Visit note: astronomy outreach group, for the design office

The group lends telescopes to schools. Pupils send a target from a laptop, and the instrument has to find it, follow it, focus and photograph it with a smartphone. They want a complete robotic smartphone telescope with its mount, 50 a year.

What it must take:
- Their phones: 130.4 x 71.4 x 10.4 mm, 158 g. The round camera housing is 44 mm across, stands 3.5 mm proud and sits on the centre line, 29.8 mm above the phone's middle.
- Parabolic mirrors they already stock: 90 mm across, 12 mm thick, focal length 660 ±4 mm.

What it must do:
- Work at latitude 44° north, give or take half a degree.
- Follow an object from 5 hours before it crosses the meridian to 5 hours after, and reach down to 20° above the southern horizon.
- Slew at 2° a second.
- Take pictures that can be stacked over an hour, so the view must not rotate. A star may drift 5 arcseconds at most in a 4 second exposure.

Where it lives:
- On a 700 x 600 mm folding table. The tube may swing out over the edge.
- No taller than 1 m in any position, and no heavier than 12 kg, because one teacher carries it out.
- Outdoors at night with dew on everything, indoors otherwise.
- On a 12 V supply, drawing 24 W at most.

Money: parts and labour should stay under 900 euros each, without phone and main mirror.

We would build it with a small model-making workshop. They cannot pay for moulds or special tooling at this volume, and two people assemble with hand tools.

---

**Following the sky without turning the picture**

1. **One axis points at the pole.** An up-and-down, left-and-right mount is simpler, but its picture rotates. Facing south at 60° altitude the rate is 15 × cos 44° / cos 60° = 22° an hour, which spoils stacking. So the main axis is fixed at 44°, and the feet trim the last half degree.

2. **A split ring carries the tube.** I estimate the tube with phone at 4.9 kg.
   - A German mount hangs it to one side and needs about 5 kg of counterweight at an equal arm. With a 3.7 kg base that makes 13.6 kg, over the limit.
   - A fork carries it some 200 mm ahead of its bearings: 4.9 × 9.81 × cos 44° × 0.2 = 6.9 N m on a plastic hub.
   - A ring, open at the top, is supported right at the tube's centre of gravity.

   The bridges that hold the tube reach 202 mm from the axis. The ring is therefore 506 mm across, with a 3 mm rim starting at radius 230.

3. **Three supports.** Two rollers 64° apart carry the ring's edge, and a 608 bearing 290 mm behind takes the thrust: 7.2 kg × 9.81 × sin 44° = 49 N. The rim is set back 0.5 mm, so only the ring's own edge runs on the rollers.

4. **Friction drive.** Cut teeth with 0.1 mm of error at radius 253 would jump 80 arcseconds. A 22 mm stainless roller on the smooth edge gives 23:1 from one turned part. With a 27:1 gearbox and 1/32 steps, one microstep is 1,296,000 / (6,400 × 27 × 23) = 0.33 arcsecond.
   - Needed: with the phone out, 0.158 × 9.81 × cos 44° × 0.494 = 0.55 N m. The declination motor sits 178 mm off the axis and adds 0.59 N m. Total 1.1 N m plus friction.
   - Available: a sprung lever presses a 688 bearing on the rim's inner edge with 58 N, and weight adds about 30 N. At a wet friction of 0.15 that holds 88 × 0.15 × 0.253 = 3.3 N m. Slip, not the motor, sets the limit.

5. **Keeping the ring in place.** Five foam-faced pads press it lightly on four PTFE glides. One pad hooks inside the rim, and with the pinch bearing it keeps the ring on its rollers when carried.

**A tube that swings through its own mount**

6. **Open frame.** Four 12 x 12 mm aluminium channels, 720 mm long, join hexagonal ribs. A closed tube is darker, but the open one lets the ring's tongues come within 124 mm of each other, although the ribs are 160 mm wide. The channels stay within 36 mm of the middle.

7. **Short tail, steel weight.** The tail sweeps a radius of 173 mm, and the yoke behind it starts at 184.5 mm. A longer tail would need less ballast but a deeper base. So a 15 mm steel plate of about 2.3 kg balances the head.

8. **Declination.** The swing is limited, so half a 120-tooth wheel is enough. It is laser-cut acetal, driven by a 17-tooth aluminium pinion and the same geared motor.
   - Needed: 0.158 × 9.81 × 0.483 = 0.75 N m with the phone out, plus 0.7 N m from a cork drag pad. Rated: 3 N m.
   - The teeth have about 0.2 mm of play at radius 120, or 6 arcminutes. The pad holds the balanced tube within it, and targets are approached from one side.
   - A post in the wheel's window stops the tube 23° past the pole one way and 124° from it the other.

**Bringing the phone to focus**

9. **Sideways focus.** A 20 mm flat turns the light out of the tube 611 mm from the mirror, leaving 49 mm to the focus. A lens of 25 mm focal length passes it to the phone. Lens and phone move together over 12 mm, with focus in the middle, which covers the mirrors' ±4 mm.

10. **Screw and springs.** A small geared can motor turns an M10 x 1.5 screw in a brass nut. Two springs push outward with 6.2 N at the inner stop and 3.3 N at the outer. The 0.3 kg carriage pulls along the screw with at most 0.3 × 9.81 × cos 44° = 2.1 N, so the thread stays loaded one way. The worst pull is 8.3 N against a rated 10 N.

**Sheet that must not crack or swell**

11. **5 mm black acrylic.** The cost aim and the ban on tooling lead to laser-cut sheet and printed PETG. Plywood is cheaper, but dew swells it, and the ring's edge is a running surface.

12. **Slots and locks.** Sheet thickness varies by ±0.25 mm, so most slots are 5.4 mm. The sloping decks would slide out of theirs under the level tie rods, so three screws lock the back deck to the rails.

13. **Spread screw loads.** In the tube's ribs, the channels' M3 screws at 0.15 N m pull about 250 N. Steel nut plates 10 mm wide spread this over 32 mm², or 8 MPa, in the 5 mm ribs; the 3 mm middle rib sees 13 MPa.

**Power, cables and dew**

14. The big motors are limited to 0.4 A a phase. Even with both phases fed straight from 12 V, two motors take 19 W, and the rest about 3 W. A 2.5 A fuse protects the board, which is covered. Drive roller, axles and pivot pin are stainless.

15. Moving cables run along a rail, make a slack loop at the rear pivot and climb the yoke. The focus cable passes through the hollow declination axle.

**Making**
- Laser: all acrylic, acetal wheel, steel weight, small stainless plates, foam and cork; also the drag pad's leaf spring, which is then bent.
- Filament printing: blocks, pads, mirror cell, focuser, cradle, covers. Bearing seats are milled afterwards.
- Turning: roller, axles, pivot pin, focus screw and nut, bushes, glides. The roller's tread and bore are cut in one chucking.
- Hobbing: pinion. Sawing: nut plates, and the channels, which are then routed.
- Also made: coiled wire springs and a two-layer driver board.
- Bought: motors, bearings, microcontroller board, driver modules, Hall switches, lens, flat mirror, feet, rods and screws.

**Assembly**
1. Thread the rails, then the cheeks with the controller on the far one, on the cross rod; add cross plate, decks, rear plates and long rods.
2. Fit level and feet.
3. Set the ribs, with main mirror and secondary already on them, into one channel, then add the other three. Fit focuser, baffle and discs.
4. Put the bridges on their axles. Screw rim, yoke and pivot to the ring, lower the tube into it, then add the rear corner blocks and the declination motor.
5. Lower the ring between the decks and screw the pivot fast. Fit the hooked pad and pinch roller last; both come off first for service.
6. Lay the cables, close the controller's cover, insert the phone, level and align.

**Check against the brief**
- Laptop to picture: open. The controller has USB and Bluetooth, but its control program and the phone's shutter release must still be worked out.
- Workshop: met. No moulds or special tooling; hand tools, a vice and a soldering iron assemble it.
- Phone: met, 0.4 mm play a side.
- Mirror tolerance: met, ±6 mm of focus.
- Latitude: met. Half a degree is 4.6 mm over the 522 mm between front and rear feet, within their thread.
- Following time: met, 6 hours each side.
- Southern sky: met. The limit switch acts about 3° before the stop, leaving 15° altitude.
- No rotation: met once aligned on the pole.
- 5 arcseconds in 4 s: to be tested; the gearbox shaft may err by 5 × 23 = 115 arcseconds.
- 2° a second: needs 207 rpm at the faster motor; to be tested.
- Table: met. The base is 619 x 469 mm, and the turning ring with its stop lugs spans 526 mm at most.
- Height: met, 895 mm at worst.
- Mass: budget 9.5 kg, but the groups add up to about 10.9 kg; only 1.1 kg under the limit on estimates, so open until weighed, and the budget must be reset.
- 12 V, 24 W: met by the 22 W bound.
- Dew: to be tested. The mirrors have no heater; if they fog, one must be added within the 2 W left. The blackened steel screws can rust and must become stainless.
- 900 euros: not costed; parts and labour must be priced before release. Sheet, prints, friction drive and the half wheel serve it.

Weak spots still open: there are no encoders, so a slipping roller loses position until the next star alignment; the group must say if that will do, or the ring needs an encoder. No axis has a brake; holding without power is to be tried. With the phone out, 0.75 N m just beats the drag pad, and the tube drops through its gear play; the pad's leaf must press with over 26 N, not 24.

design.py (build123d, millimetres) builds the pieces and their assembly, and ends with product, the parts list, where each made piece names the folder of its shop programs. Its other words: bodies: what moves as one, the first standing still; joins: how the copies of a body hold; joints: a tree, each at 0 in the pose drawn; holds_by: the pair that keeps a setting, or hand, or load; stops: copies that meet at the end of a range; couples: gears, screws, belts and cables; springs: their two ends; cables: drawn only; order: each copy with the way it comes from, and how far; show: about six seconds of the product at work; tube: a soft hose that may be pinched shut; yearly: how many are made in a year; spec: the ratings, loads, sizes and flows of such a product; drives: what moves each axis; tools: tool points with their payload; tolerances: datums, sizes and fits that matter, by piece. Part 1 of 4:

FILE: design.py
"""A robotic smartphone telescope on a split-ring equatorial mount."""
import functools
import math

from build123d import *


# ---------------------------------------------------------------- axes
LATITUDE = 44  # the polar axis above the floor
AXIS_Z = 311  # where the polar and the declination axis cross
HOUR = 6  # the ring, turned from the meridian
POLE_DISTANCE = 7  # the tube, turned from the pole
HOUR_LIMIT = 90  # each side of the meridian
POLE_LIMITS = (-23, 124)  # at the stops
FOCUS_TRAVEL = (-2, 10)

# ---------------------------------------------------------------- stock and fasteners
SHEET = 5
PLAY = 0.4  # takes the scatter of laser, printer and sheet: extruded acrylic to ISO 7823-2 is 5 +-0.25
SLOT = SHEET + PLAY
EDGE, LEAD_IN, THREAD_START = 0.4, 0.5, 0.8  # chamfers on turned ends, on bearing seats and on threads
CUT_M3, CUT_M4, CUT_M5, CUT_M8 = 3.6, 4.5, 5.5, 8.4  # laser-cut clearance holes
HOLE_M3, HOLE_M4 = 3.4, 4.5  # printed and drilled clearance holes
SINK_M3 = 6.2  # counterbore for a cap head
HEX_M3 = 5.9  # across the flats of a printed pocket that takes a nut or a cap head
INSERT_D, INSERT_L, INSERT_HOLE = 4, 4, 7  # M3 heat-set insert and the depth of its hole
NUT_SHOULDER, NUT_SLOT = 3, (2.7, 5.8)  # captive M3 nut in a plate's edge
NUT_PLATE = (6, 10, 3)  # in the ribs: tightened to 0.15 N m, it presses 5 mm acrylic with under 8 MPa
BEARING_BORE, BEARING_D, BEARING_W, BEARING_INNER = 8, 22, 7, 12.5  # 608
SMALL_D, SMALL_W, SMALL_INNER = 16, 5, 10.6  # 688, of the same bore
BEARING_SEAT, JOURNAL_D = BEARING_D - 0.04, BEARING_BORE + 0.005  # press fits: in the print, and k6 on the shaft
BEARING_CLEAR = 17  # a shoulder that touches the outer ring only
COLLAR_D = 11.5  # a shoulder that touches the inner ring only
WASHER_M3, WASHER_M5, WASHER_M8 = (3.2, 7, 0.5), (5.3, 10, 1), (8.4, 16, 1.6)
WAVE_WASHER_M8 = (8.4, 16, 0.5)  # drawn as its nut presses it flat
MAGNET, HALL, HALL_NOSE, HALL_HOLES = (8, 5), (26, 11, 3), 4, (9, 17)  # the switch's nose and holes, from where it senses

# ---------------------------------------------------------------- base
RAIL_FRONT, RAIL_REAR, RAIL_BOTTOM, RAIL_TOP, RAIL_TOE = -319, 281, 14, 78, 30
RAIL_Y, CHEEK_Y, CHEEK_REAR, CHAMFER = 85, 180, 13, 24
TOE_TOP_X, RAIL_CREST = -271, 84
RAIL_WEB, RAIL_PEAK = -290, -248  # up the decks' slope: between them and behind them
FRONT_DECK, BACK_DECK = 20, -10  # undersides, along the polar axis
DECK_HALF, DECK_KINK, DECK_TIP, DECK_CUT = 228, -268, (-163, 170), 229
DECK_BOTTOMS, DECK_LAPS = (-412, -383), (-380, -335)  # front deck, back deck
LOCK_AT, LOCK_LAND = -269, 16  # up the slope: the back deck is screwed to a land on each rail, so that the decks stay in their slots
LOCK_SLOT, LOCK_NUT = 12, 6  # into the rail: the T-slot's depth, and its nut
ARC_SLOT_W, ARC_SLOT_ANGLE = 9, 39
REAR_PLATES = (-284, -310)  # undersides, along the polar axis
REAR_TOPS, REAR_LAP = (12.5, 37.5), 98
REAR_LENGTH, REAR_HALF, REAR_TOP_HALF, REAR_SHOULDER = 135, 100, 66, 68
CROSS_X, CROSS_HALF, CROSS_LAP = -35, 215, 46
LONG_ROD, LONG_ROD_Y, LONG_ROD_Z = 600, 37, 64
CROSS_ROD, CROSS_ROD_AT = 400, (-69, 46)
WEDGE_D, WEDGE_T = 16, 10
SPACER_AT, SPACER_D = (-222, 184), 18
PAD_R, PAD_ANGLES, PAD_W = 246, (-30, -15, 0, 15, 30), 22
PAD_REACH, PAD_H, PAD_SEAT = (-22, -5, 10), 12.5, 7.7
PAD_FOAM = (11, 16, 3)  # squeezed by 1, the five press the ring on its glides with some 6 N
KEEPER_LIP = (5, 16.8)  # reaches down 1 inside the rim
GLIDE, GLIDE_STEM, GLIDE_R, GLIDE_ANGLES = (10, 2.5), (5, 4.5), 247, (-42, -14, 14, 42)  # behind the rim, outside its screws
HOUR_SWITCH, HOUR_OVERRUN = 172, 2  # behind the back deck; a magnet trips it so many degrees early
CABLE_HOLE, CABLE_Z, CABLE_X, CABLE_Y = 16, 30, -104, 66  # passes a motor plug
RAIL_CLIPS, CHEEK_CLIP_Z, SUPPLY_CLIP, SWITCH_CLIPS = (5, 50), 56, (-219, 52), (-118, (-146, 40))
FOOT_X, FOOT_Y, FOOT_BLOCK_Z, FOOT_BLOCK_H, FOOT_BLOCK_W = -279, 203, 26, 16, 32
FOOT_SCREWS = (-7, 13)  # from the stud
FOOT_D, FOOT_H, FOOT_STUD = 40, 17, 30
BAR_X, BAR_W, BAR_Z, BAR_H = 247, 30, 22, 14
REAR_FOOT = (-4, -24)  # from the bar's middle
BAR_SCREW, BAR_NUT = -7, 6  # from the bar's middle, and up the centre rail
BAR_NECK, BAR_TENON = 10, (18, 7)  # under the centre rail, and in the far rail
LEVEL_BLOCK, LEVEL_Z, LEVEL_SCREW = (38, 40, 25), 65, (12, 71)
ROLLER_D, ROLLER_ANGLE = BEARING_D, 32
IDLER_H, IDLER_FLANGE, IDLER_SPIGOT = 3, (18, 2), 12
ROLLER_L, ROLLER_NECK = 18, (16, 8)
BRACKET, BRACKET_SCREW = (44, 74), (6, 31)
PIVOT_BLOCK, PIVOT_SCREW = (-18, 14, 52), (-9, 19)

# ---------------------------------------------------------------- pinch lever, placed from the first pad's screw
PINCH_POST, POST_THREAD, POST_DRILL = 10, 8.5, 10.5  # the lever's post is also the decks' far spacer
LEVER_GAP, LEVER_PLATE, LEVER_T = 0.3, 5.5, 12.2  # depths under the front deck; the plate passes over the rim's screws
LEVER_REACH, LEVER_FINGER, LEVER_PLAY = (-33, 38), (-7, 16), (3, 1.5)  # the play lies inside and beside the pad, and outside it
PINCH_AXLE, PINCH_SHOULDER = (14, 5), (10, 1.5)
PINCH_SPRING = dict(wire=1.2, outer=9, active_coils=9, free_length=35, fitted_length=24)  # 46 N, which is 58 N at the roller
SPRING_POCKET = (9.6, 2)

# ---------------------------------------------------------------- ring
RING_R, RIM_IN, RIM_T, RIM_SCREW_R = 253, 230, 3, 236.5
RIM_SETBACK = 0.5  # only the ring's own edge runs on the rollers
RIM_SCREW_ANGLES = (40, 65, 90, 115, 140, 165)
HORN = [(185, 62), (228, 100), (242, 112), (242, 127), (214, 127)]
TONGUE_FROM, THROAT_R = 140, 200
WINDOW_R, WINDOW_IN, SPOKE_W, SPOKE_ANGLE, MID_SPOKE_W, RING_HUB = 222, 116, 32, 40, 38, (58, 138)
BRIDGE_Y, BRIDGE_HALF, BRIDGE_H, BRIDGE_CORNER = 95, 176, 62, 41
BRIDGE_OUT = BRIDGE_Y + SHEET
CORNER_SCREWS = ((135, 44), (160, 12.5))
CORNER_FROM, CORNER_H, CORNER_T, LUG_D, LUG_T = 120, 20, 10, 14, 8
SHOE_Y, SHOE_R, SHOE_LAND_R, SHOE_GAP = 81, 136, 128, 0.6
TRUNNION_HALF, TRUNNION_H, TRUNNION_EAR, TRUNNION_OUT, TRUNNION_BOSS = 45, 15, 12, 45, (22, 10)
TRUNNION_SCREW, TRUNNION_INSERT = 35, (22, 6.5)
NUT_POCKET = (17, 10)  # round the axle's nut
AXLE_BORE, AXLE_FLANGE, AXLE_FLANGE_L, AXLE_OUT, AXLE_THREAD = 4.2, 16, 8, 13, 10
YOKE = [(126, 0), (170, 0), (170, -78), (112, -176), (30, -226), (15, -252)]  # from the ring's back
YOKE_INSIDE = [(42, -182), (90, -151), (126, -68)]
YOKE_SCREW, YOKE_NUT, YOKE_TAB = 136, 6, (146, 166)
CLAMP_FROM, CLAMP_TO, CLAMP_W, CLAMP_T = -232, -276, 30, 7.5
CLAMP_SCREWS = [(x, y) for x in (-9, 9) for y in (-243, -265)]
CABLE_CLIPS = [(45, -203, 30), (100, -166, 42)]  # on the yoke's far arm, with the cables' slope
PIN_SHANK, PIN_COLLAR, PIN_GROOVE = 21, 10, (6, 5, 12.5)  # the groove's diameter, width and height above the collar
CLAMP_RIB = (2.2, 13)  # its width and height in the clamp's bore
PIVOT_SHIM = (8.06, 14, 1)  # chosen from 0.5 to 2, so that the ring lies flat on its glides

# ---------------------------------------------------------------- declination drive
MODULE, SECTOR_TEETH, PINION_TEETH, BACKLASH = 2, 120, 17, 0.1
SECTOR_HALF, SECTOR_WINDOW, SECTOR_BAR = 81, (28, 96), 4
STOP_R, STOP_POST = 80, (12, 9)
POLE_SWITCH = (104, -20)  # radius and angle on the far bridge
PINION_ANGLE, PINION_W, PINION_HUB = 218, 6.5, (18, 10)
PINION_Y = 85.5  # the pinion's inner face, set just clear of the far disc
MOTOR_SEAT = 6.5  # the bracket's thickness under the gearbox
GEARBOX_D, GEARBOX_L, GEARBOX_PILOT, GEARBOX_PCD = 36, 35, 22, 28
NEMA17, MOTOR_L, SHAFT_D, SHAFT_L, SHAFT_FLAT = 42, 34, 8, 20, 3
DRAG_AT, DRAG_PAD = (88, 137), (12, 1.5)  # 24 N on cork hold the tube within the gears' play with 0.7 N m
LEAF_T, LEAF_W, LEAF_FOOT, LEAF_TIP, LEAF_RISE, LEAF_HOLES = 0.8, 16, 18, 15, 7.8, (-14, -6)
LEAF_BEND, LEAF_RADIUS, LEAF_FREE = 14, 4, 6  # the first bend is made so many degrees further than it sits

# ---------------------------------------------------------------- tube, heights along it from the declination axis
DISC_R, DISC_Y = 134, 80
DISC_SLOTS, DISC_SLOT_ANGLE = ((62, 80), (97, 115)), 26
TIE_AT, TIE_D = (99, 50), 8
HUB_D, HUB_T, HUB_SCREW_R, HUB_SPIGOT = 48, 9, 19, (27, 9.5)  # the spigot centres the sector
RIB_FLAT, RIB_BORE, MID_RIB_T, MID_RIB_BAND = 80, 116, 3, 10
RIB_TAB, RIB_HOLE = (30, 44), (71, 16)  # the holes lighten the head
TAIL_Z, BOX_RIB_Z, MID_RIB_Z, HEAD_Z, HEAD_L = -142, 52, 292, 403, 154
STRUT, STRUT_WALL, STRUT_SHIFT, STRUT_FROM, STRUT_L = 12, 1, 11, -155, 720
STRUT_IN = RIB_FLAT - STRUT
STRUT_STEP, STRUT_WINDOW, STRUT_LAND = 4, (2, 4.2), 15  # a rib's steps lie in windows at the strut's corners
RIB_LEVELS = (TAIL_Z + SHEET / 2, -BOX_RIB_Z, BOX_RIB_Z, MID_RIB_Z, HEAD_Z - SHEET / 2, HEAD_Z + HEAD_L + SHEET / 2)
RIB_SHEETS = (SHEET, SHEET, SHEET, MID_RIB_T, SHEET, SHEET)
WEIGHT_T, WEIGHT_HALF, WEIGHT_SCREW_R, SPRING_WELL = 15, 79.5, 20, 12
TRIM_T = 1  # balances the phone; a thicker plate balances a heavier camera
MIRROR_D, MIRROR_T, FOCAL_LENGTH = 90, 12, 660
CELL_Z, CELL_D, CELL_T, CELL_VENT = -116, 124, 6, 40  # the focus falls in the middle of the carriage's travel
BED_R, BED_DOT, BED_WELL = 32, (16, 2), 1  # three dots of silicone hold the glass without straining it
PULL_R, PULL_ANGLES, PULL_L = 55, (0, 120, 240), 40
PUSH_R, PUSH_L, PUSH_PAD = 43, 25, (9, 1.5)  # each push screw locks the pull screw beside it
POST_D, POST_ANGLES, CLIP_T, CLIP_GAP = 10, (60, 180, 300), 3, 0.5  # the clips don't pinch the glass
POST_R = MIRROR_D / 2 + POST_D / 2 + PLAY
SPIDER_FROM, SPIDER_TO, SPIDER_W, SPIDER_H, SPIDER_Z = 50, 85, 14, 16, 11
SPIDER_ANGLES, SPIDER_INSERTS, SPIDER_SEAT = (0, 120, 240), (66, 78), 65
SPIDER_HUB, TILT_R = (24, 6), 7.5
FOLD_Z, FLAT_D, FLAT_T, HOLDER_TOP, TILT_PLATE_T, TILT_L = 513, 20, 4, 560, 1.5, 16
BAFFLE_WALL, BAFFLE_FROM, BAFFLE_WINGS, BAFFLE_TO = 1.3, 397, 559, 565
BAFFLE_REACH, BAFFLE_BEAD = 69, (7, 8)  # from the middle of a rib's side to the wing's edge; the bead along that edge
BAFFLE_SCREW, CABLE_TIE_Z = 29, 66

# ---------------------------------------------------------------- focuser, depths outward from the tube's axis
WALL_OUT, WALL_T, WALL_END, BODY_SCREW = 78, 2, 12, (20, 68)
WALL_RIB, PLUG, PLUG_AT = 10, (15, 20, 6), (-28, 440)  # inside the wall
SCREW_Z, CAN_FACE, GUIDE_X = 448, 66, 32
CAN_D, CAN_H, CAN_OFFSET, CAN_EARS, EAR_T, CAN_SHAFT_L, CAN_FLAT = 28, 19, 8, 35, 0.8, 10, 1.5
LEAD_D, LEAD_PITCH, LEAD_FROM, LEAD_COLLAR, LEAD_L = 10, 1.5, 68, (14, 6), 26
LEAD_NUT, LEAD_NUT_AT, NUT_FLANGE, NUT_BOSS = (14, 16), 78.5, (18, 1.5), (19, 83)  # nut and screw are greased
THRUST_WASHER = (10.5, 20, 2)  # between the screw's collar and the wall, so that the motor takes no thrust
GUIDE_D, GUIDE_L, GUIDE_BOSS, BUSH_D, BUSH_L, BUSH_AT = 6, 30, 84, 10, 16, 63
BUSH_SLOT, BUSH_LAND, BUSH_RELIEF = (7.4, 6.04), 3, 7.6  # the second guide only keeps the carriage from turning
SPRING_X, SPRING_FLOOR, SPRING_PEG = 18, 76, 6.5
LENS_D, LENS_T, LENS_CROWN, LENS_CLEAR = 12.5, 5.7, 11.38, 11.2  # an achromat of 25 mm focal length
LENS_SEAT, LENS_RING, BARREL_D, BARREL_END = 70.3, (10.8, 12.7, 4), 18, 62
CARRIAGE_AT, CARRIAGE_T, CRADLE_T = 89, 4, 4
CARRIAGE_WINDOWS = ((412, 436), (460, 502), (524, 550))
CRADLE_W, CRADLE_FROM, CRADLE_TO, CRADLE_WALL, CRADLE_H = 98, 406, 556, 10, 17
LIP_TO, LIP_HALF, STRAP_FROM, STRAP_SCREW = 432, 33, 534, (43, 545)
CRADLE_SCREWS = [(x, y) for x in (-43, 43) for y in (420, 525)]
PHONE, PHONE_Z, PHONE_GAP, CAMERA_D, CAMERA_H = (71.4, 130.4, 10.4), 483.2, 0.4, 44, 3.5  # Nokia Lumia 1020
FOAM, FOAM_AT, FOAM_GAP = (60, 6, 2), 538, 1.3  # under the strap
CHARGER_WAY = (12, 9)  # micro USB plug
CRADLE_AT = CARRIAGE_AT + CARRIAGE_T

# ---------------------------------------------------------------- controller
MAIN_BOARD, PCB_T, STACK, PITCH = (101.6, 53.3), 1.6, 11, 2.54  # Arduino Mega 2560, R3 headers
BOARD_HOLES = [(13.97, 2.54), (96.52, 2.54), (66.04, 35.56), (90.17, 50.8)]
HEADERS = [(18.8, 50.8, 10), (45.72, 50.8, 8), (27.94, 2.54, 8), (50.8, 2.54, 8)]  # first pin, pins
SHIELD, SHIELD_CORNER, BOARD_HOLE = (10, -2.5, 102.5, 55.8), 2, 3.2
RADIO, RADIO_AT = (37.3, 15.5), (22, 26.67)
MOTOR_PLUGS, TERMINAL_AT = [(x, 44) for x in (35, 57, 82.5)], (96, 36)  # right ascension, declination, focus; supply
SWITCH_PLUGS = [(x, 52) for x in (70.5, 80.5)]  # declination, right ascension
DRIVER, DRIVER_Y, DRIVER_ROWS, CHIP_H, HEAT_SINK = (20.3, 15.2), 22, 12.7, 1.2, (9, 9, 5)  # DRV8825 carrier
TRAY_AT, TRAY_T, TRAY_POST, TRAY_SCREWS = (-93, 21), 3, 12, [(36, 27), (84, 20)]
SPACER_M3, BOARD_LIFT = (3.2, 4.5), 3  # slim spacers stand between the sockets, and between the solder tails
COVER, COVER_H, COVER_WALL, COVER_POSTS = (-14.5, -3.5, 103.5, 66), 54, 1.5, [(-9.5, 2), (94, 61)]  # inside sizes
USB_AT, USB_WAY, SUPPLY_WAY, CABLE_LANE = 38.1, (16, 14), (9, 37), 61.5
BOX_AT, BOX, BOX_WALL, BOX_SCREWS = (-221, 29.5), (44, 30, 32), 2, [(-17.5, 10.5), (17.5, -10.5)]
SWITCH_AT, SWITCH_CUT, JACK_AT, JACK_D = (7, 4), (19.2, 13), (-12, -4), 8

# ---------------------------------------------------------------- frames
SIN, COS = math.sin(math.radians(LATITUDE)), math.cos(math.radians(LATITUDE))
POLAR = Pos(0, 0, AXIS_Z) * Rot(0, LATITUDE - 90, 0)  # z is the polar axis, x runs up the decks
RING = POLAR * Rot(0, 0, HOUR)  # y is the declination axis
TUBE = RING * Rot(0, POLE_DISTANCE, 0)  # z is the line of sight
SIDE = Rot(90, 0, 0)  # stands a plate up, its top face to the near side
FLIP = Rot(180, 0, 0)
FACE = TUBE * SIDE  # y runs up the tube, z out through the phone
UP = (Align.CENTER, Align.CENTER, Align.MIN)
DOWN = (Align.CENTER, Align.CENTER, Align.MAX)
CORNER = (Align.MIN, Align.MIN, Align.MIN)
SIDES, TAN30 = (-1, 1), math.tan(math.radians(30))
ROLLER_R = RING_R + ROLLER_D / 2
GEAR_CENTRES = MODULE * (SECTOR_TEETH + PINION_TEETH) / 2
DECK_GAP = FRONT_DECK - BACK_DECK - SHEET
PIN_SEAT = CLAMP_TO - PIVOT_SHIM[2] - PIN_COLLAR
ALL_RAILS = (-CHEEK_Y, -RAIL_Y, 0, RAIL_Y, CHEEK_Y)


def polar(r, angle):
    return r * math.cos(math.radians(angle)), r * math.sin(math.radians(angle))


def slope(u, p):
    """x and z of the point u up the decks' slope and p along the polar axis."""
    return u * SIN - p * COS, AXIS_Z + u * COS + p * SIN


def up_slope(z, p):
    """How far up the slope the plane p reaches the height z."""
    return (z - AXIS_Z - p * SIN) / COS


def at_height(z, p):
    return slope(up_slope(z, p), p)


def on_side(flat, along):
    """A point on a hexagon's side at 30 degrees, so far along it from its middle."""
    (x, y), (dx, dy) = polar(flat, 30), polar(along, 120)
    return x + dx, y + dy


def seat(origin, normal, along=None):
    return Plane(origin, x_dir=along, z_dir=normal).location


def mirrored(half):
    """A whole outline from its half at +y."""
    return [*half, *[(x, -y) for x, y in reversed(half)]]


def outline(points):
    """A polygon's points, wound anticlockwise."""
    area = sum(a[0] * b[1] - b[0] * a[1] for a, b in zip(points, [*points[1:], points[0]]))
    return points if area > 0 else points[::-1]


def patch(x0, x1, y0, y1, mode=Mode.SUBTRACT):
    """A rectangle of the open sketch, by its edges."""
    with Locations(((x0 + x1) / 2, (y0 + y1) / 2)):
        Rectangle(abs(x1 - x0), abs(y1 - y0), mode=mode)


def rounds(points, d, mode=Mode.SUBTRACT):
    """Circles of the open sketch."""
    with Locations(*points):
        Circle(d / 2, mode=mode)


def bores(places, d, depth):
    """Flat-bottomed holes in the open part, each down its place's z."""
    with Locations(*places):
        Cylinder(d / 2, depth, align=DOWN, mode=Mode.SUBTRACT)


def plate(sketch, thickness=SHEET):
    with BuildPart() as part:
        extrude(sketch, amount=thickness, dir=(0, 0, 1))
    return part.part


def revolved(profile):
    """A round piece from its (radius, z) profile."""
    with BuildPart() as part:
        with BuildSketch(Plane.XZ):
            Polygon(*outline(profile), align=None)
        revolve(axis=Axis.Z)
    return part.part


def sleeve(bore, d, length):
    with BuildPart() as part:
        Cylinder(d / 2, length, align=UP)
        Cylinder(bore / 2, length, align=UP, mode=Mode.SUBTRACT)
    return part.part


@functools.cache
def nut_slot(depth, shoulder=NUT_SHOULDER, nut=NUT_SLOT):
    """The T-slot of a screw and captive nut; it runs from the origin toward -x."""
    with BuildSketch() as slot:
        patch(0.5, -depth, -CUT_M3 / 2, CUT_M3 / 2, Mode.ADD)
        patch(-shoulder, -shoulder - nut[0], -nut[1] / 2, nut[1] / 2, Mode.ADD)
    return slot.sketch


@functools.cache
def fan(inner, outer, half):
    """A sector of a ring, half degrees to each side of +x."""
    with BuildSketch() as sector:
        with BuildLine():
            a = CenterArc((0, 0), outer, -half, 2 * half)
            b = CenterArc((0, 0), inner, -half, 2 * half)
            Line(a @ 0, b @ 0)
            Line(a @ 1, b @ 1)
        make_face()
    return sector.sketch


# ================================================================ base
def lap(p, u, width=SLOT):
    """The slot in a rail for the sloping plate whose underside is p, down to u."""
    low, high = (p + (SHEET + s * width) / 2 for s in SIDES)
    Polygon(*outline([slope(u, low), slope(u + 200, low), slope(u + 200, high), slope(u, high)]), align=None, mode=Mode.SUBTRACT)


def rib_sketch(tail):
    """A rail or cheek: the toe and the slots that all five share, and the tail given."""
    front, back = FRONT_DECK + SHEET / 2, BACK_DECK + SHEET / 2
    peak = (RAIL_TOP - AXIS_Z - RAIL_PEAK * COS) / SIN
    nose = [(RAIL_FRONT, RAIL_BOTTOM), (RAIL_FRONT, RAIL_TOE), (TOE_TOP_X, RAIL_TOP), at_height(RAIL_TOP, front),
            slope(RAIL_WEB, front), slope(RAIL_WEB, back), slope(RAIL_PEAK, back), slope(RAIL_PEAK, peak)]
    with BuildSketch() as rib:
        Polygon(*outline(nose + tail), align=None)
        lap(FRONT_DECK, DECK_LAPS[0])
        lap(BACK_DECK, DECK_LAPS[1])
        patch(CROSS_X - SLOT / 2, CROSS_X + SLOT / 2, CROSS_LAP, RAIL_TOP + 1)
        rounds([CROSS_ROD_AT], CUT_M5)
    return rib.sketch


def rail_sketch():
    first, second = (p + SHEET / 2 for p in REAR_PLATES)
    tail = [at_height(RAIL_TOP, first), at_height(RAIL_CREST, second), (RAIL_REAR, RAIL_TOE), (RAIL_REAR, RAIL_BOTTOM)]
    with BuildSketch() as rail:
        add(rib_sketch(tail))
        for p, top in zip(REAR_PLATES, REAR_TOPS):
            lap(p, top - REAR_LAP)
        lap(FRONT_DECK, DECK_LAPS[0], SLOT + PLAY)  # wider, for the back deck and the spacers place the front deck
        with Locations(Pos(*slope(LOCK_AT, BACK_DECK)) * Rot(0, 0, 180 - LATITUDE)):  # for the back deck's screw
            patch(-PLAY, 0, -LOCK_LAND / 2, LOCK_LAND / 2, Mode.ADD)
            add(nut_slot(LOCK_SLOT, LOCK_NUT), mode=Mode.SUBTRACT)
    return rail.sketch


def make_near_side_rail():
    return plate(rail_sketch())


def make_far_side_rail():
    width, height = BAR_TENON
    with BuildSketch() as rail:
        add(rail_sketch())
        with Locations((BAR_X, BAR_Z + height / 2)):
            Rectangle(width + PLAY, height + PLAY, mode=Mode.SUBTRACT)  # for the foot bar's tenon
        rounds([(CABLE_X, CABLE_Z)], CABLE_HOLE)
    return plate(rail.sketch)


def make_centre_rail():
    seat_z = BAR_Z + BAR_NECK
    with BuildSketch() as rail:
        add(rail_sketch())
        patch(BAR_X - (BAR_W + PLAY) / 2, BAR_X + (BAR_W + PLAY) / 2, 0, seat_z)  # for the foot bar
        add(Pos(BAR_X + BAR_SCREW, seat_z) * Rot(0, 0, -90) * nut_slot(11.5, BAR_NUT), mode=Mode.SUBTRACT)
    return plate(rail.sketch)


def cheek_sketch():
    with BuildSketch() as cheek:
        add(rib_sketch([(CHEEK_REAR - CHAMFER, RAIL_TOP), (CHEEK_REAR, RAIL_TOP - CHAMFER), (CHEEK_REAR, RAIL_BOTTOM)]))
        rounds([(FOOT_X + x, FOOT_BLOCK_Z + FOOT_BLOCK_H / 2) for x in FOOT_SCREWS], CUT_M3)
    return cheek.sketch


def make_near_cheek():
    return plate(cheek_sketch())


def make_far_cheek():
    with BuildSketch() as cheek:
        add(cheek_sketch())
        rounds([(TRAY_AT[0] - x, TRAY_AT[1] + y) for x, y in TRAY_SCREWS], CUT_M3)  # for the controller
        rounds([(BOX_AT[0] - x, BOX_AT[1] + y) for x, y in BOX_SCREWS], CUT_M3)
    return plate(cheek.sketch)


def make_cross_plate():
    with BuildSketch() as cross:
        half = [(CROSS_HALF, RAIL_BOTTOM), (CROSS_HALF, RAIL_TOP - CHAMFER), (CROSS_HALF - CHAMFER, RAIL_TOP)]
        Polygon(*half, *[(-y, z) for y, z in reversed(half)], align=None)
        for y in ALL_RAILS:
            patch(y - SLOT / 2, y + SLOT / 2, 0, CROSS_LAP)
        rounds([(s * LONG_ROD_Y, LONG_ROD_Z) for s in SIDES], CUT_M5)
        rounds([LEVEL_SCREW], CUT_M3)
        rounds([(CABLE_Y, CABLE_Z)], CABLE_HOLE)
    return plate(cross.sketch)


def sloping_cuts(p, bottom, lap_at, rails):
    """In a sloping plate: the slots for the rails, and the long holes that the level rods pass."""
    for y in rails:
        patch(bottom - 1, lap_at, y - SLOT / 2, y + SLOT / 2)
    with Locations(*[(up_slope(LONG_ROD_Z, p + SHEET / 2), s * LONG_ROD_Y) for s in SIDES]):
        SlotOverall(14, CUT_M5 + 0.5, mode=Mode.SUBTRACT)


def deck_sketch(p, bottom, lap_at):
    with BuildSketch() as deck:
        Polygon(*outline(mirrored([(bottom, DECK_HALF), (DECK_KINK, DECK_HALF), DECK_TIP])), align=None)
        Circle(DECK_CUT, mode=Mode.SUBTRACT)
        sloping_cuts(p, bottom, lap_at, ALL_RAILS)
        rounds([(SPACER_AT[0], s * SPACER_AT[1]) for s in SIDES], CUT_M3)
    return deck.sketch


def make_front_deck():
    with BuildSketch() as deck:
        add(deck_sketch(FRONT_DECK, DECK_BOTTOMS[0], DECK_LAPS[0]))
        SlotArc(Edge.make_circle(ROLLER_R, start_angle=180 - ARC_SLOT_ANGLE, end_angle=180 + ARC_SLOT_ANGLE), ARC_SLOT_W, mode=Mode.SUBTRACT)
        rounds([polar(PAD_R, 180 + a) for a in PAD_ANGLES], CUT_M3)
    return plate(deck.sketch)


DRIVE_SEAT = Rot(0, 0, 180 - ROLLER_ANGLE) * Pos(ROLLER_R, 0)
IDLER_SEAT = Rot(0, 0, 180 + ROLLER_ANGLE) * Pos(ROLLER_R, 0)
BRACKET_SCREWS = [(BRACKET_SCREW[0], s * BRACKET_SCREW[1]) for s in SIDES]
GEARBOX_SCREWS = [polar(GEARBOX_PCD / 2, a) for a in (45, 135, 225, 315)]
GLIDES = [polar(GLIDE_R, 180 + a) for a in GLIDE_ANGLES]
LOCKS = [(LOCK_AT, y) for y in ALL_RAILS[1:4]]


def make_back_deck():
    with BuildSketch() as deck:
        add(deck_sketch(BACK_DECK, DECK_BOTTOMS[1], DECK_LAPS[1]))
        rounds([IDLER_SEAT], IDLER_SPIGOT + PLAY)
        rounds([DRIVE_SEAT], GEARBOX_D + 2)
        rounds([DRIVE_SEAT * Pos(*p) for p in BRACKET_SCREWS], CUT_M3)
        rounds([polar(RIM_SCREW_R + x, HOUR_SWITCH) for x in HALL_HOLES], CUT_M3)
        rounds(GLIDES, GLIDE_STEM[0] + PLAY / 2)
        rounds(LOCKS, CUT_M3)
    return plate(deck.sketch)


def rear_sketch(p, top):
    with BuildSketch() as rear:
        Polygon(*outline(mirrored([(top - REAR_LENGTH, REAR_HALF), (top - REAR_SHOULDER, REAR_HALF), (top, REAR_TOP_HALF)])), align=None)
        sloping_cuts(p, top - REAR_LENGTH, top - REAR_LAP, ALL_RAILS[1:4])
    return rear.sketch


PIVOT_SCREWS = [(PIVOT_SCREW[0], s * PIVOT_SCREW[1]) for s in SIDES]


def make_inner_rear_plate():
    with BuildSketch() as rear:
        add(rear_sketch(REAR_PLATES[0], REAR_TOPS[0]))
        with Locations((REAR_TOPS[0], 0)):
            SlotCenterToCenter(2 * REAR_TOPS[0], COLLAR_D + 1.5, mode=Mode.SUBTRACT)  # the pivot pin drops in
    return plate(rear.sketch)


def make_outer_rear_plate():
    with BuildSketch() as rear:
        add(rear_sketch(REAR_PLATES[1], REAR_TOPS[1]))
        rounds(PIVOT_SCREWS, CUT_M3)
    return plate(rear.sketch)


def make_wedge_washer():
    """Round, and cut off at the slope of the plate that it lies on."""
    with BuildPart() as wedge:
        Cylinder(WEDGE_D / 2, 2 * WEDGE_T, align=DOWN)
        split(bisect_by=Plane((0, 0, -WEDGE_T), z_dir=(0, SIN, COS)), keep=Keep.TOP)
        bores([(0, 0, 0)], CUT_M5, 2 * WEDGE_T)
    return wedge.part


def make_deck_spacer():
    return sleeve(HOLE_M3, SPACER_D, DECK_GAP)


def pad_body(inner):
    """Hangs behind the front deck, z = 0 on it and x outward; the step clears the rim's nuts."""
    _, step, outer = PAD_REACH
    with BuildPart() as pad:
        for start, height in ((inner, SHEET), (step, PAD_H)):
            with BuildSketch():
                with Locations(((start + outer) / 2, 0)):
                    RectangleRounded(outer - start, PAD_W, 3)
            extrude(amount=height)
    return pad.part


def make_guide_pad(inner=PAD_REACH[0]):
    with BuildPart() as pad:
        add(pad_body(inner))
        bores([(0, 0, PAD_H)], HOLE_M3, PAD_H)
        bores([(0, 0, PAD_H)], SINK_M3, PAD_H - PAD_SEAT)
    return pad.part


def make_keeper_pad():
    """Hooks inside the rim, so that the base hangs on the ring and not on the yoke when the telescope is carried."""
    inner, (thickness, depth) = PAD_REACH[0], KEEPER_LIP
    with BuildPart() as pad:
        add(pad_body(inner))
        with BuildSketch():
            with Locations((inner + thickness / 2, 0)):
                RectangleRounded(thickness, PAD_W - 6, 2)
        extrude(amount=depth)
        bores([FLIP], INSERT_D, INSERT_HOLE)
    return pad.part


def make_pad_facing():
    with BuildPart() as facing:
        Box(*PAD_FOAM, align=UP)
    return facing.part


def make_ring_glide():
    """A PTFE button, z = 0 on the back deck; the ring keeps its stem in the deck."""
    r, s, top, end = GLIDE[0] / 2, GLIDE_STEM[0] / 2, GLIDE[1], -GLIDE_STEM[1]
    return revolved([(0, end), (s - EDGE, end), (s, end + EDGE), (s, 0), (r, 0), (r, top - LEAD_IN), (r - LEAD_IN, top), (0, top)])


PINCH_AT = (Pos(-PAD_R, 0) * Rot(0, 0, ROLLER_ANGLE + PAD_ANGLES[0]) * Pos(RIM_IN - SMALL_D / 2, 0)).position  # opposite the drive roller
PINCH_PIVOT = tuple((FLIP * Pos(-PAD_R, 0) * Rot(0, 0, 180 - PAD_ANGLES[0]) * Pos(*SPACER_AT)).position)[:2]
SPRING_FOOT = seat((PAD_REACH[2] - SPRING_POCKET[1], 0, PAD_H / 2), (1, 0, 0))
SPRING_ROOM = SPRING_POCKET[0] / 2 + 1
PINCH_LIFT = math.degrees(math.asin(LEVER_PLAY[1] / (PINCH_PIVOT[1] - SPRING_ROOM)))


def make_pinch_pad():
    """The guide pad by the drive roller, which also seats the pinch spring and stops the lever."""
    with BuildPart() as pad:
        add(make_guide_pad(PAD_REACH[1]))
        bores([SPRING_FOOT * FLIP], SPRING_POCKET[0], SPRING_POCKET[1] + 1)
    return pad.part


def make_pinch_lever():
    """Presses a bearing on the rim's inner edge, and so the ring on the drive roller; it lies in the pinch pad's frame."""
    (inner, outer), (tip, root), (x, y) = LEVER_REACH, LEVER_FINGER, PINCH_PIVOT
    inside, outside, beside = PAD_REACH[1] - LEVER_PLAY[0], PAD_REACH[2] + LEVER_PLAY[1], PAD_W / 2 + LEVER_PLAY[0]
    finger = PAD_REACH[2] + PINCH_SPRING["fitted_length"] - 2 * SPRING_POCKET[1]
    with BuildPart() as lever:
        with BuildSketch(Plane.XY.offset(LEVER_GAP)) as plan:
            Polygon((inner, -1), (inside, -1), (inside, beside), (outside, beside), (outside, SPRING_ROOM), (finger, SPRING_ROOM), (finger, tip), (outer, tip),
                    (outer, root), (x + PINCH_POST, y - PINCH_POST), (x + PINCH_POST, y + PINCH_POST), (inside, y + PINCH_POST), (inner, root), align=None)
            fillet(plan.vertices().filter_by(lambda v: v.Y >= root or v.X <= inner), 8)
            fillet(plan.vertices().sort_by_distance((inside, beside))[0], 5)
            rounds([PINCH_PIVOT], PINCH_POST)
            rounds([PINCH_AT], HOLE_M4)
        extrude(amount=LEVER_T - LEVER_GAP)
        bores([(-PAD_R, 0, LEVER_T)], 2 * (PAD_R + PAD_REACH[1]), LEVER_T - LEVER_PLATE)
        bores([seat((finger, 0, PAD_H / 2), (-1, 0, 0))], *SPRING_POCKET)
    return lever.part


POST_JOURNAL, POST_L = PINCH_POST - 0.05, LEVER_T + 0.2


def make_pinch_post():
    """Stands between both decks and is screwed to each, tapped M3; z = 0 is on the front deck."""
    j, f = POST_JOURNAL / 2, SPACER_D / 2
    with BuildPart() as post:
        add(revolved([(0, 0), (j - EDGE, 0), (j, EDGE), (j, POST_L), (f, POST_L), (f, DECK_GAP - EDGE), (f - EDGE, DECK_GAP), (0, DECK_GAP)]))
        ends = [FLIP, Pos(0, 0, DECK_GAP)]
        bores(ends, 2.5, POST_DRILL)
        bores(ends, 3, POST_THREAD)
    return post.part


PINCH_SEAT = PINCH_AXLE[1] + PINCH_SHOULDER[1]


def make_pinch_axle():
    """z = 0 is on the lever; tapped M4 right through."""
    f, s, j, end = PINCH_AXLE[0] / 2, PINCH_SHOULDER[0] / 2, JOURNAL_D / 2, PINCH_SEAT + SMALL_W
    return revolved([(2, 0), (f, 0), (f, PINCH_AXLE[1]), (s, PINCH_AXLE[1]), (s, PINCH_SEAT), (j, PINCH_SEAT), (j, end - EDGE), (j - EDGE, end), (2, end)])


def make_pinch_spring():
    return coil(**PINCH_SPRING)


def make_near_foot_block():
    """Fills the gap between the decks outside the cheek; the origin is where the foot's stud enters."""
    cheek = FOOT_Y - CHEEK_Y - SHEET / 2
    low, high, back = FOOT_BLOCK_Z, FOOT_BLOCK_Z + FOOT_BLOCK_H, BACK_DECK + SHEET + PLAY
    corners = [at_height(low, FRONT_DECK), at_height(low, back), at_height(high, back), at_height(high, FRONT_DECK)]
    with BuildPart() as block:
        with BuildSketch(Plane.XZ.offset(-cheek)) as section:
            Polygon(*[(x - FOOT_X, z - low) for x, z in corners], align=None)
            tips = section.vertices().sort_by(Axis.X)
            chamfer([tips[0], tips[-1]], 3)
        extrude(amount=FOOT_BLOCK_W)
        bores([FLIP], 7, 2 * FOOT_BLOCK_H)
        bores([seat((x, cheek, FOOT_BLOCK_H / 2), (0, 1, 0)) for x in FOOT_SCREWS], INSERT_D, INSERT_HOLE)
    return block.part


def make_far_foot_block():
    with BuildPart() as block:
        add(make_near_foot_block())
        mirror(about=Plane.XZ, mode=Mode.REPLACE)
    return block.part


def make_foot_bar():
    """The rear foot stands beside the centre rail, so the bar's far end is held up by a tenon."""
    with BuildPart() as bar:
        Box(BAR_W, 2 * RAIL_Y - SHEET - 2 * PLAY, BAR_H, align=UP)
        fillet(bar.edges().filter_by(Axis.Z), 3)
        with Locations((0, RAIL_Y - SHEET / 2)):
            Box(BAR_TENON[0], 2 * SHEET, BAR_TENON[1], align=UP)
        with Locations((0, 0, BAR_NECK)):
            Box(BAR_W, SLOT, BAR_H, align=UP, mode=Mode.SUBTRACT)
        bores([(*REAR_FOOT, BAR_H)], 7, BAR_H)
        bores([(BAR_SCREW, 0, BAR_H)], HOLE_M3, BAR_H)
    return bar.part


LEVEL_SEAT = 7.5  # the cross screw's head and nut lie this far from the middle


def make_level_block():
    """Straddles the crossing of the centre rail and the cross plate."""
    length, width, height = LEVEL_BLOCK
    y, z = LEVEL_SCREW[0], LEVEL_SCREW[1] - LEVEL_Z
    with BuildPart() as block:
        Box(length, width, height, align=UP)
        fillet(block.edges().filter_by(Axis.Z), 3)
        Box(SLOT, width, RAIL_TOP - LEVEL_Z, align=UP, mode=Mode.SUBTRACT)
        Box(length, SLOT, RAIL_TOP - LEVEL_Z, align=UP, mode=Mode.SUBTRACT)
        bores([seat((length / 2, y, z), (1, 0, 0))], HOLE_M3, length)
        for s in SIDES:  # hexagonal pockets, for the screw's head and for its nut
            with BuildSketch(Plane.YZ.offset(s * LEVEL_SEAT)):
                with Locations((y, z)):
                    RegularPolygon(HEX_M3 / 2, 6, major_radius=False)
            extrude(amount=s * length, mode=Mode.SUBTRACT)
    return block.part


def make_idler_bush():
    """Goes through the back deck, z = 0 on it, so that the idler's bolt clamps metal."""
    b, s, f, c = CUT_M8 / 2, IDLER_SPIGOT / 2, IDLER_FLANGE[0] / 2, COLLAR_D / 2
    return revolved([(b, -SHEET), (s - EDGE, -SHEET), (s, EDGE - SHEET), (s, 0), (f, 0), (f, IDLER_FLANGE[1]), (c, IDLER_FLANGE[1]), (c, IDLER_H), (b, IDLER_H)])


def make_roller_bracket():
    with BuildPart() as bracket:
        with BuildSketch():
            RectangleRounded(*BRACKET, 6)
            Circle((GEARBOX_PILOT + PLAY) / 2, mode=Mode.SUBTRACT)
            rounds(GEARBOX_SCREWS + BRACKET_SCREWS, HOLE_M3)
        extrude(amount=SHEET)
    return bracket.part


ROLLER_SET_SCREW = 5


def make_drive_roller():
    """Bare steel, its tread and bore turned in one chucking: it runs true and takes no flat."""
    b, n, r, step = SHAFT_D / 2, ROLLER_NECK[0] / 2, ROLLER_D / 2, ROLLER_NECK[1]
    with BuildPart() as roller:
        add(revolved([(b, EDGE), (b + EDGE, 0), (n - EDGE, 0), (n, EDGE), (n, step), (r - EDGE, step), (r, step + EDGE), (r, ROLLER_L - EDGE),
                      (r - EDGE, ROLLER_L), (b + EDGE, ROLLER_L), (b, ROLLER_L - EDGE)]))
        bores([seat((n, 0, ROLLER_SET_SCREW), (1, 0, 0))], 4, n)
    return roller.part


PIVOT_H = REAR_PLATES[0] - REAR_PLATES[1] - SHEET - 1  # the inner rear plate shuts the bearing in
PIVOT_FLOOR = PIN_SEAT - BEARING_W - REAR_PLATES[1] - SHEET


def make_pivot_block():
    low, high, width = PIVOT_BLOCK
    with BuildPart() as block:
        with BuildSketch():
            with Locations(((low + high) / 2, 0)):
                RectangleRounded(high - low, width, 6)
        extrude(amount=PIVOT_H)
        bores([(0, 0, PIVOT_H)], BEARING_CLEAR, PIVOT_H)
        bores([(0, 0, PIVOT_H)], BEARING_SEAT, PIVOT_H - PIVOT_FLOOR)
        chamfer(block.faces().sort_by(Axis.Z)[-1].inner_wires()[0].edges(), LEAD_IN)
        bores([Pos(*p) * FLIP for p in PIVOT_SCREWS], INSERT_D, INSERT_HOLE)
    return block.part


# ================================================================ ring
RIM_SCREWS = [polar(RIM_SCREW_R, s * a) for s in SIDES for a in RIM_SCREW_ANGLES]
HOUR_MAGNETS = [polar(RIM_SCREW_R, HOUR_SWITCH + s * (HOUR_LIMIT + HOUR_OVERRUN)) for s in SIDES]
STOP_AT = polar(STOP_R, 270 + sum(POLE_LIMITS) / 2)  # as seen from outside the far bridge


@functools.cache
def horseshoe(radius):
    """The ring's outline: a circle that opens between two horns, each with a stop lug."""
    with BuildSketch() as shoe:
        Circle(radius)
        for s in SIDES:
            Polygon(*outline([(x, s * y) for x, y in [*HORN[1:], (HORN[-1][0], HORN[1][1])]]), align=None)
        Polygon(*outline(mirrored([(0, HORN[0][1]), *HORN[:3], (2 * RING_R, HORN[2][1])])), align=None, mode=Mode.SUBTRACT)
        rounds(RIM_SCREWS, CUT_M3)
    return shoe.sketch


@functools.cache
def ring_windows():
    """The four windows on one side, between spokes that spread from the trunnion."""
    with BuildSketch() as windows:
        Circle(WINDOW_R)
        patch(-RING_R, RING_R, WINDOW_IN, RING_R, Mode.INTERSECT)
        patch(-MID_SPOKE_W / 2, MID_SPOKE_W / 2, 0, RING_R)
        patch(-RING_HUB[0], RING_HUB[0], 0, RING_HUB[1])
        with Locations((0, BRIDGE_Y + SHEET / 2)):
            for angle in (SPOKE_ANGLE, -SPOKE_ANGLE):
                Rectangle(2 * RING_R, SPOKE_W, rotation=angle, mode=Mode.SUBTRACT)
        fillet(windows.vertices(), 1.5)
    return windows.sketch


TRUNNION_INSERTS = [(s * TRUNNION_INSERT[0], TRUNNION_INSERT[1]) for s in SIDES]


def make_split_ring():
    inside, edge, end = SHOE_Y - PLAY, BRIDGE_OUT + PLAY, BRIDGE_HALF + PLAY
    with BuildSketch() as throat:
        Circle(THROAT_R)
        patch(-THROAT_R, 0, -inside, inside, Mode.INTERSECT)
    with BuildSketch() as ring:
        add(horseshoe(RING_R))
        add(throat.sketch, mode=Mode.SUBTRACT)
        rounds(HOUR_MAGNETS, MAGNET[0] + PLAY)  # behind the rim
        patch(-end, TONGUE_FROM, -edge, edge)
        with Locations((-STOP_AT[0], edge)):
            SlotOverall(13, 5, mode=Mode.SUBTRACT)  # the stop screw's head passes it as the tube goes in
        for s in SIDES:
            add(ring_windows(), rotation=90 - 90 * s, mode=Mode.SUBTRACT)
            patch(0, end, s * inside, s * edge)  # the bridge's end and its shoe
            patch(-NUT_POCKET[0] / 2, NUT_POCKET[0] / 2, 0, s * (BRIDGE_OUT + NUT_POCKET[1]))
            with Locations((0, s * (BRIDGE_OUT + NUT_POCKET[1]))):
                SlotCenterToCenter(22, 5, rotation=90, mode=Mode.SUBTRACT)  # cable way
            patch(-SLOT / 2, SLOT / 2, s * (YOKE_TAB[0] - PLAY / 2), s * (YOKE_TAB[1] + PLAY / 2))
            rounds([(0, s * YOKE_SCREW), *[(x, s * (BRIDGE_OUT + y)) for x, y in TRUNNION_INSERTS]], CUT_M3)
    return plate(ring.sketch)


def make_rim():
    with BuildSketch() as rim:
        add(horseshoe(RING_R - RIM_SETBACK))
        Circle(RIM_IN, mode=Mode.SUBTRACT)
    return plate(rim.sketch, RIM_T)

def make_yoke():
    half = [YOKE[0], (YOKE_TAB[0], 0), (YOKE_TAB[0], SHEET - PLAY), (YOKE_TAB[1], SHEET - PLAY), (YOKE_TAB[1], 0), *YOKE[1:]]
    with BuildSketch() as yoke:
        Polygon(*outline([*YOKE_INSIDE, *half, *[(-x, y) for x, y in reversed([*YOKE_INSIDE, *half])]]), align=None)
        fillet(yoke.vertices().filter_by(lambda v: YOKE[-1][1] + 1 < v.Y < -1), 10)
        for s in SIDES:
            add(Pos(s * YOKE_SCREW, 0) * Rot(0, 0, 90) * nut_slot(12, YOKE_NUT), mode=Mode.SUBTRACT)
        rounds([(x, y + SHEET / 2) for x, y in CLAMP_SCREWS[::2]], CUT_M3)
    return plate(yoke.sketch)


def make_pivot_clamp():
    """One of two halves that grip the yoke's tail and the pivot pin; z = 0 is the yoke's middle."""
    step = YOKE[-1][1] - SHEET / 2 - PLAY
    with BuildPart() as clamp:
        with BuildSketch(Plane.XY.offset(SHEET / 2)):
            patch(-CLAMP_W / 2, CLAMP_W / 2, CLAMP_TO, CLAMP_FROM, Mode.ADD)
        extrude(amount=CLAMP_T - SHEET / 2)
        with BuildSketch(Plane.XY.offset(0.3)):
            patch(-CLAMP_W / 2, CLAMP_W / 2, CLAMP_TO, step, Mode.ADD)
        extrude(amount=SHEET / 2)
        chamfer(clamp.edges().filter_by(Axis.Z).group_by(Axis.Y)[-1], 4)
        width, height = CLAMP_RIB
        mouth = seat((0, CLAMP_TO, 0), (0, -1, 0))
        bores([mouth], PIN_GROOVE[0] + PLAY, step - CLAMP_TO)  # leaves a rib in the pin's groove
        bores([mouth], BEARING_BORE, height)
        bores([seat((0, step, 0), (0, 1, 0))], BEARING_BORE, step - CLAMP_TO - height - width)
        bores([(*p, CLAMP_T) for p in CLAMP_SCREWS], HOLE_M3, CLAMP_T)
    return clamp.part


JOURNAL = BEARING_W + 1


def make_pivot_pin():
    """z = 0 is the shoulder on the bearing."""
    j, r, c, top = JOURNAL_D / 2, BEARING_BORE / 2, COLLAR_D / 2, PIN_COLLAR + PIN_SHANK
    g, low, high = PIN_GROOVE[0] / 2, PIN_COLLAR + PIN_GROOVE[2], PIN_COLLAR + PIN_GROOVE[2] + PIN_GROOVE[1]
    return revolved([(0, -JOURNAL), (j - LEAD_IN, -JOURNAL), (j, LEAD_IN - JOURNAL), (j, 0), (c, 0), (c, PIN_COLLAR), (r, PIN_COLLAR),
                     (r, low), (g, low), (g, high), (r, high), (r, top - LEAD_IN), (r - LEAD_IN, top), (0, top)])


AXLE_COLLAR = BRIDGE_Y - DISC_Y
AXLE_END = AXLE_COLLAR + AXLE_OUT


def make_stub_axle():
    """z = 0 is the shoulder on the bearing; the M8 end goes through the bridge, and a cable through the bore."""
    j, r, c, f, b = JOURNAL_D / 2, BEARING_BORE / 2, COLLAR_D / 2, AXLE_FLANGE / 2, AXLE_BORE / 2
    step = AXLE_COLLAR - AXLE_FLANGE_L
    return revolved([(b, EDGE - JOURNAL), (b + EDGE, -JOURNAL), (j - LEAD_IN, -JOURNAL), (j, LEAD_IN - JOURNAL), (j, 0), (c, 0), (c, step), (f, step),
                     (f, AXLE_COLLAR), (r, AXLE_COLLAR), (r, AXLE_END - THREAD_START), (r - THREAD_START, AXLE_END), (b + EDGE, AXLE_END), (b, AXLE_END - EDGE)])


BRIDGE_END = [(BRIDGE_HALF - BRIDGE_CORNER, BRIDGE_H), (BRIDGE_HALF, BRIDGE_H - BRIDGE_CORNER)]
SHOE_SCREWS = [(x, s * y) for s in (1, -1) for x, y in CORNER_SCREWS]
TRUNNION_SCREWS = [(s * TRUNNION_SCREW, SHEET / 2 + TRUNNION_H / 2) for s in SIDES]


def bridge_sketch():
    end = mirrored(BRIDGE_END)
    with BuildSketch() as bridge:
        Polygon(*outline([*end, *[(-x, -y) for x, y in end]]), align=None)
        rounds([(0, 0)], CUT_M8)
        rounds([*[(s * x, y) for s in SIDES for x, y in SHOE_SCREWS], *TRUNNION_SCREWS], CUT_M3)
    return bridge.sketch


def make_near_bridge():
    return plate(bridge_sketch())


SWITCH_SEAT = Pos(*polar(*POLE_SWITCH)) * Rot(0, 0, 180)
LEAF_RUN = LEAF_RISE / math.tan(math.radians(LEAF_BEND))
DRAG_X = LEAF_RUN + LEAF_TIP - DRAG_PAD[0] / 2 - 1  # along the leaf
LEAF_SEAT = Rot(0, 0, DRAG_AT[1]) * Pos(DRAG_AT[0] - DRAG_X, 0)


def make_far_bridge():
    """Also carries the stop post, the limit switch and the drag leaf."""
    with BuildSketch() as bridge:
        add(bridge_sketch())
        rounds([STOP_AT], CUT_M4)
        rounds([*[SWITCH_SEAT * Pos(x, 0) for x in HALL_HOLES], *[LEAF_SEAT * Pos(x, 0) for x in LEAF_HOLES]], CUT_M3)
    return plate(bridge.sketch)


SHOE_T, SHOE_SEAT = BRIDGE_Y - SHOE_Y, 10


def make_disc_shoe():
    """Lies inside a bridge's end, z = 0 on it, and guides the disc's rim."""
    land = BRIDGE_Y - DISC_Y - SHEET - SHOE_GAP
    with BuildPart() as shoe:
        with BuildSketch():
            Polygon(*outline(mirrored([(0, BRIDGE_H), *BRIDGE_END])), align=None)
            Circle(SHOE_LAND_R, mode=Mode.SUBTRACT)
        extrude(amount=SHOE_T)
        bores([(0, 0, SHOE_T)], 2 * SHOE_R, SHOE_T - land)
        bores([(*p, SHOE_T) for p in SHOE_SCREWS], HOLE_M3, SHOE_T)
        with BuildSketch(Plane.XY.offset(SHOE_SEAT)):  # for the front screws' heads and the rear screws' nuts
            with Locations(*SHOE_SCREWS):
                RegularPolygon(HEX_M3 / 2, 6, major_radius=False)
        extrude(amount=SHOE_T, mode=Mode.SUBTRACT)
    return shoe.part


def corner_body():
    """Stands on the ring against a bridge's outer face, z = 0 on the bridge."""
    lug = CORNER_SCREWS[0]
    with BuildPart() as block:
        with BuildSketch():
            patch(CORNER_FROM, BRIDGE_HALF, SHEET / 2, SHEET / 2 + CORNER_H, Mode.ADD)
            rounds([lug], LUG_D, Mode.ADD)
        extrude(amount=CORNER_T)
        with BuildSketch():
            patch(lug[0] - LUG_D / 2 + 0.5, lug[0] + LUG_D / 2 - 0.5, CORNER_H, lug[1], Mode.ADD)
        extrude(amount=LUG_T)
    return block.part


def make_right_corner_block():
    with BuildPart() as block:
        add(corner_body())
        bores([Pos(*p) * FLIP for p in CORNER_SCREWS], INSERT_D, INSERT_HOLE)
    return block.part


def make_left_corner_block():
    with BuildPart() as block:
        add(make_right_corner_block())
        mirror(about=Plane.XZ, mode=Mode.REPLACE)
    return block.part


CORNER_SEAT = CORNER_T - 3  # under the rear screws' heads


def make_right_rear_block():
    """Goes on behind the ring once the tube is in, so its screws are driven from outside."""
    with BuildPart() as block:
        add(corner_body())
        bores([(*p, CORNER_T) for p in CORNER_SCREWS], HOLE_M3, CORNER_T)
        bores([(*p, CORNER_T) for p in CORNER_SCREWS], SINK_M3, CORNER_T - CORNER_SEAT)
    return block.part


def make_left_rear_block():
    with BuildPart() as block:
        add(make_right_rear_block())
        mirror(about=Plane.XZ, mode=Mode.REPLACE)
    return block.part


PINION_AT = polar(GEAR_CENTRES, PINION_ANGLE)
MOTOR_AT = (-PINION_AT[0], PINION_AT[1])  # as seen from outside the far bridge


def make_motor_bracket():
    """The far bridge's lower rear corner block, drawn out into a seat for the declination motor.

    Swung in the play of its two screws, it sets the gears' mesh.
    """
    x, y = MOTOR_AT
    reach = NEMA17 / 2 + 1
    with BuildPart() as bracket:
        with BuildSketch():
            Polygon(*outline([(CORNER_FROM, -SHEET / 2), (BRIDGE_HALF, -SHEET / 2), (BRIDGE_HALF, -SHEET / 2 - CORNER_H),
                              (x + reach, y - reach), (x - reach, y - reach), (x - reach, y + reach), (CORNER_FROM, -SHEET / 2 - CORNER_H)]), align=None)
        extrude(amount=CORNER_T)
        bores([(x, y, CORNER_T)], GEARBOX_D + 2, CORNER_T - MOTOR_SEAT)
        bores([(x, y, CORNER_T)], GEARBOX_PILOT + PLAY, CORNER_T)
        bores([(x + a, y + b, CORNER_T) for a, b in GEARBOX_SCREWS], HOLE_M3, CORNER_T)
        bores([(u, -v, CORNER_T) for u, v in CORNER_SCREWS], HOLE_M3, CORNER_T)
        bores([(u, -v, CORNER_T) for u, v in CORNER_SCREWS], SINK_M3, CORNER_T - CORNER_SEAT)
    return bracket.part


def make_trunnion_block():
    """Stands on the ring, y = 0 on the bridge's outer face, and covers the axle's nut."""
    half = [(TRUNNION_HALF, 0), (TRUNNION_HALF, TRUNNION_EAR), (TRUNNION_BOSS[0], TRUNNION_EAR), (TRUNNION_BOSS[1], TRUNNION_OUT)]
    with BuildPart() as block:
        with BuildSketch():
            Polygon(*half, *[(-x, y) for x, y in reversed(half)], align=None)
            with Locations((0, 20)):
                SlotOverall(18, 4, rotation=90, mode=Mode.SUBTRACT)
        extrude(amount=TRUNNION_H)
        with Locations((0, NUT_POCKET[1] / 2)):
            Box(*NUT_POCKET, 6, align=UP, mode=Mode.SUBTRACT)
        bores([Pos(0, YOKE_SCREW - BRIDGE_OUT) * FLIP], 7, 3.6)  # over the yoke's screw
        bores([Pos(*p) * FLIP for p in TRUNNION_INSERTS], INSERT_D, INSERT_HOLE)
        bores([seat((x, TRUNNION_EAR, TRUNNION_H / 2), (0, 1, 0)) for x, _ in TRUNNION_SCREWS], HOLE_M3, TRUNNION_EAR)
    return block.part


# ================================================================ declination gears
def tooth_gap(teeth):
    """The gap between two involute teeth of 20 degrees, centred on +x."""
    pitch = MODULE * teeth / 2
    base, root, tip = pitch * math.cos(math.radians(20)), pitch - 1.25 * MODULE, pitch + 1.1 * MODULE
    involute = lambda a: math.tan(a) - a

    def flank(r, s):
        half = (math.pi * MODULE / 4 + BACKLASH / 2) / pitch - involute(math.radians(20)) + involute(math.acos(min(base / r, 1)))
        return polar(r, s * math.degrees(half))

    start = max(base, root)
    steps = [start + (tip - start) * k for k in ((0, 0.5, 1) if base < root else (0, 0.12, 0.3, 0.65, 1))]
    with BuildSketch() as gap:
        with BuildLine():
            for s in SIDES:
                for k in range(0, len(steps) - 1, 2):
                    ThreePointArc(*[flank(r, s) for r in steps[k:k + 3]])
                if root < base:
                    Line(flank(root, s), flank(base, s))
            Line(flank(root, -1), flank(root, 1))
            Polyline(flank(tip, -1), (tip + 1, 0), flank(tip, 1))
        make_face()
    return gap.sketch


TIES = [(a * TIE_AT[0], b * TIE_AT[1]) for b in SIDES for a in SIDES]
HUB_SCREWS = [polar(HUB_SCREW_R, a) for a in (90, 210, 330)]
POLE_MAGNETS = [polar(POLE_SWITCH[0], POLE_SWITCH[1] - limit) for limit in POLE_LIMITS]  # each trips the switch some 3 degrees before its stop


def make_sector():
    """Half a wheel, centred on the bearing hub's spigot; the ends of its window meet the stop post."""
    step, (hub, rim) = 360 / SECTOR_TEETH, SECTOR_WINDOW
    swing = (POLE_LIMITS[1] - POLE_LIMITS[0]) / 2 + math.degrees(math.asin(STOP_POST[0] / 2 / STOP_R))
    with BuildSketch() as sector:
        Circle(MODULE * (SECTOR_TEETH / 2 - 1.25))
        patch(-DISC_R, DISC_R, SECTOR_BAR, DISC_R)
        Circle(hub)
        rounds(POLE_MAGNETS[:1], 2 * MAGNET[0], Mode.ADD)
        add(fan(rim, MODULE * (SECTOR_TEETH / 2 + 1), SECTOR_HALF), rotation=270)
        with PolarLocations(0, round(2 * SECTOR_HALF / step), 270 - SECTOR_HALF + step / 2, 2 * SECTOR_HALF):
            add(tooth_gap(SECTOR_TEETH), mode=Mode.SUBTRACT)
        with BuildSketch(mode=Mode.PRIVATE) as window:
            add(fan(hub, rim, swing), rotation=270)
            fillet(window.vertices(), 4)
        add(window.sketch, mode=Mode.SUBTRACT)
        Circle((HUB_SPIGOT[0] + PLAY / 2) / 2, mode=Mode.SUBTRACT)
        rounds(HUB_SCREWS, CUT_M3)
        rounds(TIES[:2], CUT_M4)
        rounds(POLE_MAGNETS, MAGNET[0] + PLAY)
    return plate(sector.sketch)


def make_stop_post():
    """Tapped M4 right through."""
    with BuildPart() as post:
        add(sleeve(4, *STOP_POST))
        chamfer(post.edges().filter_by(GeomType.CIRCLE).group_by(SortBy.RADIUS)[-1], EDGE)
    return post.part
